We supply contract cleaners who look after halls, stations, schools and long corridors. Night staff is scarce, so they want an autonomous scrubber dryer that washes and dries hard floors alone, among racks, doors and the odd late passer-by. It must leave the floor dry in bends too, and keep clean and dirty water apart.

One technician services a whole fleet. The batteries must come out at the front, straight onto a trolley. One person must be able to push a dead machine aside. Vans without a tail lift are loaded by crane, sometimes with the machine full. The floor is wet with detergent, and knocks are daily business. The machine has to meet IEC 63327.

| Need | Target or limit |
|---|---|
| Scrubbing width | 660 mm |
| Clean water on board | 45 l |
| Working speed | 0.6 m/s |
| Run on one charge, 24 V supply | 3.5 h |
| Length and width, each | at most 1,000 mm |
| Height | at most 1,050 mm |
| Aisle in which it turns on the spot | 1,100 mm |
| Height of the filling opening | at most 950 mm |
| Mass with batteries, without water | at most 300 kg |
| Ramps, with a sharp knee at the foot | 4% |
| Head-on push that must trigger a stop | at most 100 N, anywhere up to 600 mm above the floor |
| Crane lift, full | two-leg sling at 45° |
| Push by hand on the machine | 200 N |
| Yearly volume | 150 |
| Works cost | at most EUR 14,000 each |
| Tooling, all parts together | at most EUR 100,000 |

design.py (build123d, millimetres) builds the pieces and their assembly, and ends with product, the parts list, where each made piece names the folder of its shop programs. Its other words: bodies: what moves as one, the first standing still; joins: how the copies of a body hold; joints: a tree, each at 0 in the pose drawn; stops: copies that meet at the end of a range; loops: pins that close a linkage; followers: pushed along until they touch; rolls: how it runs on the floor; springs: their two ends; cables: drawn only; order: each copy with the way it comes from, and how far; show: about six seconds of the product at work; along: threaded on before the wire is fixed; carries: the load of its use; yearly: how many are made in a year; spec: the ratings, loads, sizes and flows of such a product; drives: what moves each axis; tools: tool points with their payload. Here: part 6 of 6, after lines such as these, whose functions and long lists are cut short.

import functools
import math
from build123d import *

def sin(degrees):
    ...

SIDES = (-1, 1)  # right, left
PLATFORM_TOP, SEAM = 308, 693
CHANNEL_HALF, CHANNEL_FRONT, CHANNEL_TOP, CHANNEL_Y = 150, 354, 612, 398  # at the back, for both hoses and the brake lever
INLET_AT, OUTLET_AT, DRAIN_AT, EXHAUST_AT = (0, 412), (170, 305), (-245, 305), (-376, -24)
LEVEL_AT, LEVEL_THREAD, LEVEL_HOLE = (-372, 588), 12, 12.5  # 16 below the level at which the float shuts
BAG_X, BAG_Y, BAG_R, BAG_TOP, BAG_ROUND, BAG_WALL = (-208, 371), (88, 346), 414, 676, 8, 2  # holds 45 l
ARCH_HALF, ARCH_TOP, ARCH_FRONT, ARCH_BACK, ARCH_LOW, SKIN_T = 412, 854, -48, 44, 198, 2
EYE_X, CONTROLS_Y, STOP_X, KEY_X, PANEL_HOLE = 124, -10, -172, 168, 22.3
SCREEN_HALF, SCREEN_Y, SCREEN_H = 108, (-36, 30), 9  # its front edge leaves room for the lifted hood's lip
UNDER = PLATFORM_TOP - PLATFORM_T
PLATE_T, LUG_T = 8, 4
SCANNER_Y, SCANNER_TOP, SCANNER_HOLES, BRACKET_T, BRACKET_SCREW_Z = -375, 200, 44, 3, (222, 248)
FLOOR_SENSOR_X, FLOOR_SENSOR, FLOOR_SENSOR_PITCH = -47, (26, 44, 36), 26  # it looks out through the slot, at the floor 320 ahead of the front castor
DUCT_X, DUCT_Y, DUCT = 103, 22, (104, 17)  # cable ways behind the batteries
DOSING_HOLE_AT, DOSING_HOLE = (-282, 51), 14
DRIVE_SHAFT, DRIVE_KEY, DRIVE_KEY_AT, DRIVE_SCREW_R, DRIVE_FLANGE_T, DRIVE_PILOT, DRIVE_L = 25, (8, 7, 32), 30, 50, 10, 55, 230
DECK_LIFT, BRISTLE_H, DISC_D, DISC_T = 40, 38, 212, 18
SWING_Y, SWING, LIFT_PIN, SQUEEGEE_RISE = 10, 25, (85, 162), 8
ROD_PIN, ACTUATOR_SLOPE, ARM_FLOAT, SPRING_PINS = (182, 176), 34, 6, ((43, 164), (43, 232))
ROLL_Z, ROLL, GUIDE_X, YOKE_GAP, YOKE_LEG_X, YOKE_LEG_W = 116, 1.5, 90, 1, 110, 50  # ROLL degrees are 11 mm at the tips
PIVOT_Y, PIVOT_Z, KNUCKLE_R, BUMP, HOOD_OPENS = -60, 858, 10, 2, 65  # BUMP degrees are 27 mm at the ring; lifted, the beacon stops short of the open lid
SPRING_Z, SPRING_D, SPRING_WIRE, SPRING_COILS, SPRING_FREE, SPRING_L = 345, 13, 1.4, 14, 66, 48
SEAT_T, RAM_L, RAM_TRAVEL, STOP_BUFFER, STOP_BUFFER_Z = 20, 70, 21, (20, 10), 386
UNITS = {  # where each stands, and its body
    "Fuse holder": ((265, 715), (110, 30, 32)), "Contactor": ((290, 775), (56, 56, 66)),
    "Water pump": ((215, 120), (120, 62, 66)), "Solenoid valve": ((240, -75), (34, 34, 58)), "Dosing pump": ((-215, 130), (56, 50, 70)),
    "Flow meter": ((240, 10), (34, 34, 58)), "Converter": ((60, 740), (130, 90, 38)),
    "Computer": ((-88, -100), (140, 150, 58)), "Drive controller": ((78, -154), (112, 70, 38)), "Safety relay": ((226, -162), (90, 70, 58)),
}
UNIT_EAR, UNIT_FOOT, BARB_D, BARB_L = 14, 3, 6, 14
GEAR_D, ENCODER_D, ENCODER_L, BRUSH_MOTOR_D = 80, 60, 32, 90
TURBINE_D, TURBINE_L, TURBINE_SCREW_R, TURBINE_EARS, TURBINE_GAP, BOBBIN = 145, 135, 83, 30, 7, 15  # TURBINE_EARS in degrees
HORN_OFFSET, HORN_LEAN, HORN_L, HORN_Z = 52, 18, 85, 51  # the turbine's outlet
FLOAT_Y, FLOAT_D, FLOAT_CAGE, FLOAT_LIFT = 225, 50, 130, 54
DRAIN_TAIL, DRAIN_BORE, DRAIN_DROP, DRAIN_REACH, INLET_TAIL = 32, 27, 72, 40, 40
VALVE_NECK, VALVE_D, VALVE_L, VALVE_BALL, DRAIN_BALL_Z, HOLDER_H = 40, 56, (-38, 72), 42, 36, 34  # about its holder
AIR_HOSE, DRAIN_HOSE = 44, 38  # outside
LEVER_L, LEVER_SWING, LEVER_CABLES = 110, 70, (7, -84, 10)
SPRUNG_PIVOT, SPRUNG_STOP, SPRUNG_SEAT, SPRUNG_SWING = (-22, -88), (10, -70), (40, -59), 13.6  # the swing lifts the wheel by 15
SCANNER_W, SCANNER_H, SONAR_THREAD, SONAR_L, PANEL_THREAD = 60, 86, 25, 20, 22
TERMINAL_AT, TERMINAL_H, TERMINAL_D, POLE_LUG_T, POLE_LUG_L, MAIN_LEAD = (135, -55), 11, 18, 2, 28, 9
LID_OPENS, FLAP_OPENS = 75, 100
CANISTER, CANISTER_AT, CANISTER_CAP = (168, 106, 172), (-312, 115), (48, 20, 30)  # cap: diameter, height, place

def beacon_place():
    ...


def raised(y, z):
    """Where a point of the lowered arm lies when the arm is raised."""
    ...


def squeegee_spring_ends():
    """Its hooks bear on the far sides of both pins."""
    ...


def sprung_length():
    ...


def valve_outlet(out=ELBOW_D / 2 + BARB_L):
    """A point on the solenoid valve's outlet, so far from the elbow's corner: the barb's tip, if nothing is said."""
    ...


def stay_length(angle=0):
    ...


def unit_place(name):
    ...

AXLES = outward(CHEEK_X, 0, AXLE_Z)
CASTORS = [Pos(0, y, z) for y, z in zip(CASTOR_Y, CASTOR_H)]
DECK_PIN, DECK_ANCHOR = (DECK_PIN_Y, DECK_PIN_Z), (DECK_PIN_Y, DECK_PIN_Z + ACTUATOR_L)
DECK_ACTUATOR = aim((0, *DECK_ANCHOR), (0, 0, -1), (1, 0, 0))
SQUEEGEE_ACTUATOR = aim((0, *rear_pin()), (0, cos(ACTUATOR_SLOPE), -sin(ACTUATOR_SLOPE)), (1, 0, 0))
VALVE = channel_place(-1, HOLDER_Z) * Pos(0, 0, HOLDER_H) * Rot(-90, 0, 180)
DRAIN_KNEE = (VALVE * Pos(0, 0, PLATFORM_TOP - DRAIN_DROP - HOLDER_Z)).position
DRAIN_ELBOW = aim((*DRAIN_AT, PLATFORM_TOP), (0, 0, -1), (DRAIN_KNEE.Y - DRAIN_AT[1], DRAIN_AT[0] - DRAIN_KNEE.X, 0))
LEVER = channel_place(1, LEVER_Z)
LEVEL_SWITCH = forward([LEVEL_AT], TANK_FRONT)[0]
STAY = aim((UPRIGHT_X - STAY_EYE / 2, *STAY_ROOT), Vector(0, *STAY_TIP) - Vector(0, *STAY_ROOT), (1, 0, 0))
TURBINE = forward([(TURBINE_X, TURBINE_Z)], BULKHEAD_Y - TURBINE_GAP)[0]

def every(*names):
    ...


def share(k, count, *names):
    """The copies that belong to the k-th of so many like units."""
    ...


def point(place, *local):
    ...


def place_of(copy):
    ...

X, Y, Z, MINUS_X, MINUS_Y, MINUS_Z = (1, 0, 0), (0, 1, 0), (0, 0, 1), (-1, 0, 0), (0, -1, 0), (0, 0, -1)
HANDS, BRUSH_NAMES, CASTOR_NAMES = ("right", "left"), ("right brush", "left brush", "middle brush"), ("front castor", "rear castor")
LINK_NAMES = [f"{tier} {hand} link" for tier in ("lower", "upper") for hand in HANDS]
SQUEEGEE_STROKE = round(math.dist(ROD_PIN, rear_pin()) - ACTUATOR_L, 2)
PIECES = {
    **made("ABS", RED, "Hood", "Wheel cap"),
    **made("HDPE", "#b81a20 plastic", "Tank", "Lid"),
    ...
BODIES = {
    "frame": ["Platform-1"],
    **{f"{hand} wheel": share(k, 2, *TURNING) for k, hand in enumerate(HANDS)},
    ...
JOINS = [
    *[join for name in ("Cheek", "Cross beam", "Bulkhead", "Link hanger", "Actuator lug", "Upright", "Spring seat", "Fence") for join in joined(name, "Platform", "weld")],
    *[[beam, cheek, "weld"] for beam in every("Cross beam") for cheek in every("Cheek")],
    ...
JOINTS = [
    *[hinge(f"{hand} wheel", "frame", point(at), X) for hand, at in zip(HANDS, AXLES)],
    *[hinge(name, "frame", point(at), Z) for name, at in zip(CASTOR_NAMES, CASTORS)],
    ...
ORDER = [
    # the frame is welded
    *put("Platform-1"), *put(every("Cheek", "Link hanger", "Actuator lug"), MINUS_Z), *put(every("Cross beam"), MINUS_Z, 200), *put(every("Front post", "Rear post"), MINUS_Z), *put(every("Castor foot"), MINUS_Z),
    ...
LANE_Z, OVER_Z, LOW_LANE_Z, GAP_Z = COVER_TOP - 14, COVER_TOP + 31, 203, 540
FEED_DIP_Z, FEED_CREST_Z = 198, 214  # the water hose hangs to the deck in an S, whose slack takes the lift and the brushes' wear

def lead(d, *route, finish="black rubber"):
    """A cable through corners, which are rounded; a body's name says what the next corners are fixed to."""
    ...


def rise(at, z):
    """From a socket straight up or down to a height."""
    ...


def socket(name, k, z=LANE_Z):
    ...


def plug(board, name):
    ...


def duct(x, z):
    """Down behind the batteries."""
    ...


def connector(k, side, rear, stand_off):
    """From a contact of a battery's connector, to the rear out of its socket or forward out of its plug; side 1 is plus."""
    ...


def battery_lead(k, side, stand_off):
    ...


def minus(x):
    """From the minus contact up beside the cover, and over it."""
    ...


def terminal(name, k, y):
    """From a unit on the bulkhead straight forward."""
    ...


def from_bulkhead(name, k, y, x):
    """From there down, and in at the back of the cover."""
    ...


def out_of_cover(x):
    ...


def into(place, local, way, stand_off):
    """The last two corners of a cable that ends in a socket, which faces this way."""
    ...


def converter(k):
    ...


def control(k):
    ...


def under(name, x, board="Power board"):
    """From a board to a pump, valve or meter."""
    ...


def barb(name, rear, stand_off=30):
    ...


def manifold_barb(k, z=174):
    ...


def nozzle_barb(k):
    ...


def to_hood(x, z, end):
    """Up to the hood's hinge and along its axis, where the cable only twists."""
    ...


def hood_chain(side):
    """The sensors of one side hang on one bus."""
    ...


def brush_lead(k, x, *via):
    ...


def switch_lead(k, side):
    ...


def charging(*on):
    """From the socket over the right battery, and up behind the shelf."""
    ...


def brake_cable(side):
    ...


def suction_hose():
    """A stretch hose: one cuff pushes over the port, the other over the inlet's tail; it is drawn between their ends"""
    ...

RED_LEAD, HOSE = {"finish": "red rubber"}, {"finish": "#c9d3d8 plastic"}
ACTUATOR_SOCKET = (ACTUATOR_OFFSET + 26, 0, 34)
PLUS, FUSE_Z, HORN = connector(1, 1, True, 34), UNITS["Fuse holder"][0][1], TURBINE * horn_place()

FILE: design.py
# Rails. Battery: two 12 V blocks, each on its own plug, in series between the sockets; 24 V, 16 mm2 to the fuse holder. Charging: 20 A from the socket, through the 30 A fuse, 4 mm2.
# Drives: 24 V, 97 A if all motors peak at once, through the 100 A fuse and the contactor, 10 mm2, to
#   drive controller: both wheel motors (20 A peak each), their brakes (0.5 A) and encoders, one hybrid cable each;
#   power board: three brush motors (7 A rated, 14 A peak), turbine (12.5 A), both actuators (2 A), water pump, valve and dosing pump, one two-core cable each.
#   It measures the current of each brush and of the turbine; it cuts a brush after 3 s over 8 A, and a turbine current that falls means a blocked hose or a shut float.
# Logic: 24 V, 4 A at most, through the 7.5 A fuse, key switch and converter, to computer (screen, scanner, CAN), safety relay and
#   sensor board: sonars, side and drop sensors, beacon, level switch (dirty tank full) and flow meter (fresh water gone; 0.2 l a minute at work).
# Stop: the button, a lifted hood (the switches' NO contacts), the charger's pilot contact and the brake lever's switch make the safety relay drop the contactor; the drives lose their supply and the brakes close.
# Halt: the bumper (NC contacts), the scanner's inner field and the floor sensor make it take forward travel and turning from the drive controller, which brakes and may then back off at 0.1 m/s.
#   Within 1 m of anything that scanner or sonars see, the speed is held to 0.2 m/s; from that it stops in 19 mm, and the bumper has 20 left when it trips.
# Without power, the lever at the back lifts both brakes through Bowden cables, and the robot is pushed by its handle.
CABLES = [
    battery_lead(0, -1, 36), battery_lead(0, 1, 36), battery_lead(1, -1, 58), battery_lead(1, 1, 47),
    lead(MAIN_LEAD, *connector(0, 1, True, 70), *connector(1, -1, True, 70)[::-1]),
    lead(MAIN_LEAD, *PLUS, (-197, PLUS[1][1], 598), (-197, PLUS[1][1], FUSE_Z), *terminal("Fuse holder", 3, PLUS[1][1])[::-1], **RED_LEAD),
    lead(MAIN_LEAD, *terminal("Fuse holder", 2, -70), *terminal("Contactor", 2, -70)[::-1], **RED_LEAD),
    lead(7, *from_bulkhead("Contactor", 1, -85, 216), *socket("Drive controller", 0)[::-1], **RED_LEAD),
    lead(7, *from_bulkhead("Contactor", 1, -95, 240), *plug("Power board", "plus")[::-1], **RED_LEAD),
    lead(7, *minus(-65), *out_of_cover(-65)[::-1], *socket("Drive controller", 1)[::-1]), lead(7, *minus(-57), *out_of_cover(-57)[::-1], *plug("Power board", "minus")[::-1]),
    lead(5, *charging((-43, DUCT_Y, LANE_Z)), *socket("Drive controller", 1)[::-1]),
    lead(5, *charging((-43, DUCT_Y, OVER_Z), (-43, -40, OVER_Z), (190, -40, OVER_Z)), *terminal("Fuse holder", 1, -40)[::-1], **RED_LEAD),
    # logic; the bus plug at the power board holds the 120-ohm terminating resistor
    lead(4, *terminal("Fuse holder", 0, -25), (KEY_X, -25, FUSE_Z), *control(1)[2:], **RED_LEAD),
    lead(4, *control(1)[:1:-1], (KEY_X, -40, UNITS["Converter"][0][1]), *terminal("Converter", 3, -40)[::-1], **RED_LEAD),
    lead(4, *minus(-50), (-50, -24, OVER_Z), *converter(3)[2:]),
    lead(5, *socket("Computer", 5), *converter(0)), lead(5, *plug("Sensor board", "supply"), *converter(1)), lead(5, *socket("Safety relay", 4), *converter(2)),
    lead(5, *socket("Computer", 4), *plug("Sensor board", "bus in")[::-1]), lead(5, *plug("Sensor board", "bus out"), *plug("Power board", "bus")[::-1]),
    lead(5, *socket("Computer", 3), *socket("Drive controller", 2)[::-1]),
    lead(6, *socket("Computer", 2), *out_of_cover(-60), (-60, -30, OVER_Z + 50), (0, -3, 792), (0, sum(SCREEN_Y) / 2, ARCH_TOP - 34)),
    *[lead(5, *source, *duct(x, UNDER - 17), (x, -238, UNDER - 17), (x, -238, SCANNER_TOP - 20), *into(place_of("Scanner-1"), (SCANNER_W / 2 + 10, 0, -20), X, 22))
      for source, x in ((socket("Computer", 1), 62), (socket("Safety relay", 3), 69))],
    lead(4, *plug("Sensor board", "beacon"), *to_hood(100, PIVOT_Z - 6, 20), (20, PIVOT_Y, 800), *into(beacon_place(), (0, 0, -12), MINUS_Z, 55)),
    lead(4, *plug("Sensor board", "Level switch"), *duct(-35, GAP_Z), (LEVEL_AT[0], 16, GAP_Z), *into(LEVEL_SWITCH, (0, 0, 16), Z, 16)), under("Flow meter", 108, "Sensor board"),
    *hood_chain(-1), *hood_chain(1),
    # stop circuit
    lead(5, *socket("Safety relay", 0), *control(0)), switch_lead(0, -1), switch_lead(1, 1),
    lead(4, *from_bulkhead("Contactor", 0, -60, 200), *socket("Safety relay", 5)[::-1]),
    lead(5, *socket("Safety relay", 6), *socket("Drive controller", 5)[::-1]), lead(5, *socket("Safety relay", 7), *socket("Computer", 6)[::-1]),
    lead(4, *socket("Safety relay", 8), *duct(-62, UNDER - 17), (-62, -238, UNDER - 17), (-62, -238, SCANNER_TOP - 14), *into(place_of("Floor sensor-1"), (0, FLOOR_SENSOR[1] / 2 + 8, -14), Y, 20)),
    lead(3, *charging((-43, DUCT_Y, LANE_Z)), *socket("Safety relay", 9)[::-1]), brake_cable(-1), brake_cable(1),
    # from the brake lever's switch, under the rear beam and up the left duct
    lead(4, *socket("Safety relay", 9), *duct(121, UNDER - 17), (121, 207, UNDER - 17), (121, 207, 240), (138, 284, 240), (138, 284, UNDER - 17), (138, CHANNEL_Y, UNDER - 17),
         point(LEVER, 0, *LEVER_CABLES[1:])),
    # motors
    *[lead(9, *socket("Drive controller", 3 + k), *duct(side * 142, 260), *into(AXLES[k], (0, GEAR_D / 2 + 12, 90 - PLATE_T - DRIVE_L), Y, 25)) for k, side in enumerate(SIDES)],
    brush_lead(0, -128, (-132, -110, 215)), brush_lead(1, 128, (132, -110, 215)), brush_lead(2, -76),
    lead(7, *plug("Power board", "turbine"), *out_of_cover(186), (186, -70, OVER_Z), (-200, -150, OVER_Z), *into(TURBINE, (0, 0, TURBINE_L + 8), Z, 36)),
    lead(4, *plug("Power board", "deck lift"), *duct(76, 240), "deck actuator", *into(DECK_ACTUATOR, ACTUATOR_SOCKET, X, 13)),
    lead(4, *plug("Power board", "squeegee lift"), *duct(88, 270), (135, 40, 215), "squeegee actuator", *into(SQUEEGEE_ACTUATOR, ACTUATOR_SOCKET, X, 25)),
    under("Water pump", 102), under("Solenoid valve", 114), under("Dosing pump", -110),
    # water, detergent and suction
    lead(8, *into(place_of("Strainer-1"), (0, -20 - BARB_L, -34), MINUS_Y, 45)[::-1], *barb("Water pump", True), **HOSE),
    lead(8, barb("Water pump", False)[1], barb("Flow meter", True)[1], **HOSE), lead(8, barb("Flow meter", False)[1], barb("Solenoid valve", True)[1], **HOSE),
    lead(8, *rise(point(unit_place("Solenoid valve"), *valve_outlet()), FEED_DIP_Z), "deck", *manifold_barb(4, FEED_CREST_Z)[::-1], **HOSE),
    lead(8, "deck", *manifold_barb(0), *nozzle_barb(1), **HOSE),
    lead(8, "deck", *manifold_barb(1), (60, -130, 174), (-120, -130, 174), *nozzle_barb(0), **HOSE),
    lead(8, "deck", *manifold_barb(2), (10, -128, 174), *nozzle_barb(2), **HOSE),
    lead(6, *into(place_of("Canister-1"), (CANISTER_CAP[2], -CANISTER_CAP[0] / 2 - 8, CANISTER[2] + CANISTER_CAP[1] / 2), MINUS_Y, 32)[::-1], (*DOSING_HOLE_AT, 275), *barb("Dosing pump", False), **HOSE),
    lead(6, *barb("Dosing pump", True, 38)[::-1], (121, 207, 283), (121, -90, 283), "deck", *manifold_barb(3, 215)[::-1], **HOSE),
    suction_hose(),
    # the turbine's wet air leaves under the platform
    lead(AIR_HOSE, point(HORN, 0, 0, HORN_L), point(HORN, 0, 0, (point(HORN)[0] - EXHAUST_AT[0]) / sin(HORN_LEAN)), (*EXHAUST_AT, UNDER - 2), finish="dark grey plastic"),
    # the drain hose is taken from its holder, lowered to a bucket or gully behind the robot, and then opened
    lead(DRAIN_HOSE, point(DRAIN_ELBOW, 0, -DRAIN_REACH, DRAIN_DROP), tuple(DRAIN_KNEE), point(VALVE, 0, 0, VALVE_L[0]), finish="dark grey plastic"),
]

product = {
    "name": "Autonomous floor scrubber dryer, 660 mm",
    "yearly": 150,
    "pieces": PIECES,
    "bodies": BODIES,
    "joins": JOINS,
    "joints": JOINTS,
    "loops": [
        *[{"between": [name, "deck"], "at": point(place_of(f"Link bush-{k + 5}")), "axis": list(X)} for k, name in enumerate(LINK_NAMES) if k],
        # both rod pins ride in slots, against whose ends the loads hang
        {"between": ["deck rod", "deck"], "at": [0, *DECK_PIN], "axis": list(X)},
        {"between": ["squeegee rod", "squeegee arm"], "at": [0, *raised(*ROD_PIN)], "axis": list(X)},
        {"between": ["stay rod", "bumper"], "at": point(STAY, 0, 0, stay_length()), "axis": list(X)},
    ],
    "stops": [
        *[{"joint": "front castor arm", "at": at, "between": every("Sprung castor arm", "Sprung castor fork")} for at in (0, SPRUNG_SWING)],
        {"joint": "squeegee swing", "at": -SWING, "between": ["Squeegee arm-1", "Swing buffer-1"]},
        {"joint": "squeegee swing", "at": SWING, "between": ["Squeegee arm-1", "Swing buffer-2"]},
        *[{"joint": "squeegee roll", "at": side * ROLL, "between": ["Squeegee yoke-1", screw]} for side, screw in zip(SIDES, every("Yoke screw")[::2])],
        {"joint": "bumper", "at": -HOOD_OPENS, "between": ["Stay rod-1", "Stay tube-1"]},
        {"joint": "bumper", "at": BUMP, "between": ["Carrier left-1", "Stop buffer-2"]},
        *[{"joint": f"{hand} ram", "at": 0, "between": [f"Ram nut-{k + 1}", share(k, 2, "Ram bush")[1]]} for k, hand in enumerate(HANDS)],
        *[{"joint": f"{hand} ram", "at": RAM_TRAVEL, "between": [f"Spring guide-{k + 1}", share(k, 2, "Ram bush")[0]]} for k, hand in enumerate(HANDS)],
        {"joint": "lid", "at": 0, "between": ["Lid-1", "Gasket-1"]},
        {"joint": "lid", "at": LID_OPENS, "between": ["Hinge moving leaf-1", "Hinge fixed leaf-1"]},
        *[{"joint": f"{hand} flap", "at": 0, "between": share(k, 2, "Filler flap", "Filler base")} for k, hand in enumerate(HANDS)],
        *[{"joint": "float", "at": at, "between": ["Float ball-1", "Float cage-1"]} for at in (0, FLOAT_LIFT)],
    ],
    "followers": [{"joint": f"{hand} {joint}", "between": [f"{name}-{k + 1}", f"Carrier {hand}-1"], "toward": -1}
                  for joint, name in (("plunger", "Switch plunger"), ("ram", "Ram screw")) for k, hand in enumerate(HANDS)],
    "springs": [
        *[{"copy": copy, "from": ["frame", point(place_of(copy))], "to": [f"{hand} ram", point(place_of(copy), 0, 0, SPRING_L)]} for hand, copy in zip(HANDS, every("Bumper spring"))],
        {"copy": "Sprung castor spring-1", "from": ["front castor arm", point(CASTORS[0], 0, *SPRUNG_SEAT)], "to": ["front castor", point(place_of("Sprung castor spring-1"), 0, 0, sprung_length())]},
        {"copy": "Squeegee spring-1", "from": ["squeegee arm", list(squeegee_spring_ends()[0])], "to": ["swing head", list(squeegee_spring_ends()[1])]},
    ],
    "drives": [
        *[{"joint": f"{hand} wheel", "by": share(k, 2, "Drive gearmotor", "Drive shaft"), "rated": 32, "peak": 64, "speed": 246, "brake": True} for k, hand in enumerate(HANDS)],
        *[{"joint": name, "by": share(k, 3, "Brush gearmotor", "Brush shaft"), "rated": 5.5, "peak": 11, "speed": 1200} for k, name in enumerate(BRUSH_NAMES)],
        # the actuators have no brake: their screws lock themselves
        *[{"joint": name, "by": share(k, 2, "Actuator case", "Actuator rod"), "rated": 750, "peak": 900, "speed": 10, "brake": True} for k, name in enumerate(("deck lift", "squeegee lift"))],
    ],
    "rolls": {"along": list(MINUS_Y), "wheels": [*[[f"{hand} wheel", f"Tyre-{k + 1}"] for k, hand in enumerate(HANDS)], ["front castor wheel", "Sprung castor wheel-1"], ["rear castor wheel", "Castor wheel-1"]]},
    "tools": [{"on": "Membrane-1", "at": [sum(BAG_X) / 2, sum(BAG_Y) / 2, (PLATFORM_TOP + BAG_TOP) / 2], "payload_kg": 45}],
    "carries": [{"on": ["Tank-1"], "newtons": 450}],
    "cables": CABLES,
    "order": ORDER,
    "show": [
        {"light": True, "seconds": 0.5},
        {"move": {"deck lift": DECK_LIFT, "squeegee lift": SQUEEGEE_STROKE}, "seconds": 1.2},
        {"move": {"roll": 900, **{name: 1800 for name in BRUSH_NAMES}}, "seconds": 1.5, "steady": True},
        {"move": {"roll": 1400, "squeegee swing": 20, **{name: 3000 for name in BRUSH_NAMES}}, "seconds": 1, "steady": True},
        {"move": {"roll": 1900, "squeegee swing": -20, **{name: 4200 for name in BRUSH_NAMES}}, "seconds": 1, "steady": True},
        {"move": {"deck lift": 0, "squeegee lift": 0, "squeegee swing": 0, "bumper": BUMP}, "seconds": 1},
        {"move": {"lid": LID_OPENS, "bumper": -HOOD_OPENS}, "seconds": 1},
    ],
    "spec": {
        "grams": 228000, "size": [870, 925, None], "volts": 24, "run_hours": 3.5,
        "flows": [{"of": "water", "in": point(VALVE, 0, 0, VALVE_L[0] + 4), "out": point(VALVE, 0, 0, VALVE_L[1] - 4), "open": {"drain": 90}, "shut": {"drain": 0}, "bore": 25}],
        # the filled robot, 276 kg, on a two-leg sling at 45 degrees
        "loads": [*[{"on": eye, "newtons": 1915, "way": [-side, 0, 1]} for side, eye in zip(SIDES, every("Lifting eye"))], {"on": "Handle-1", "newtons": 200, "way": list(MINUS_Y)}],
    },
}
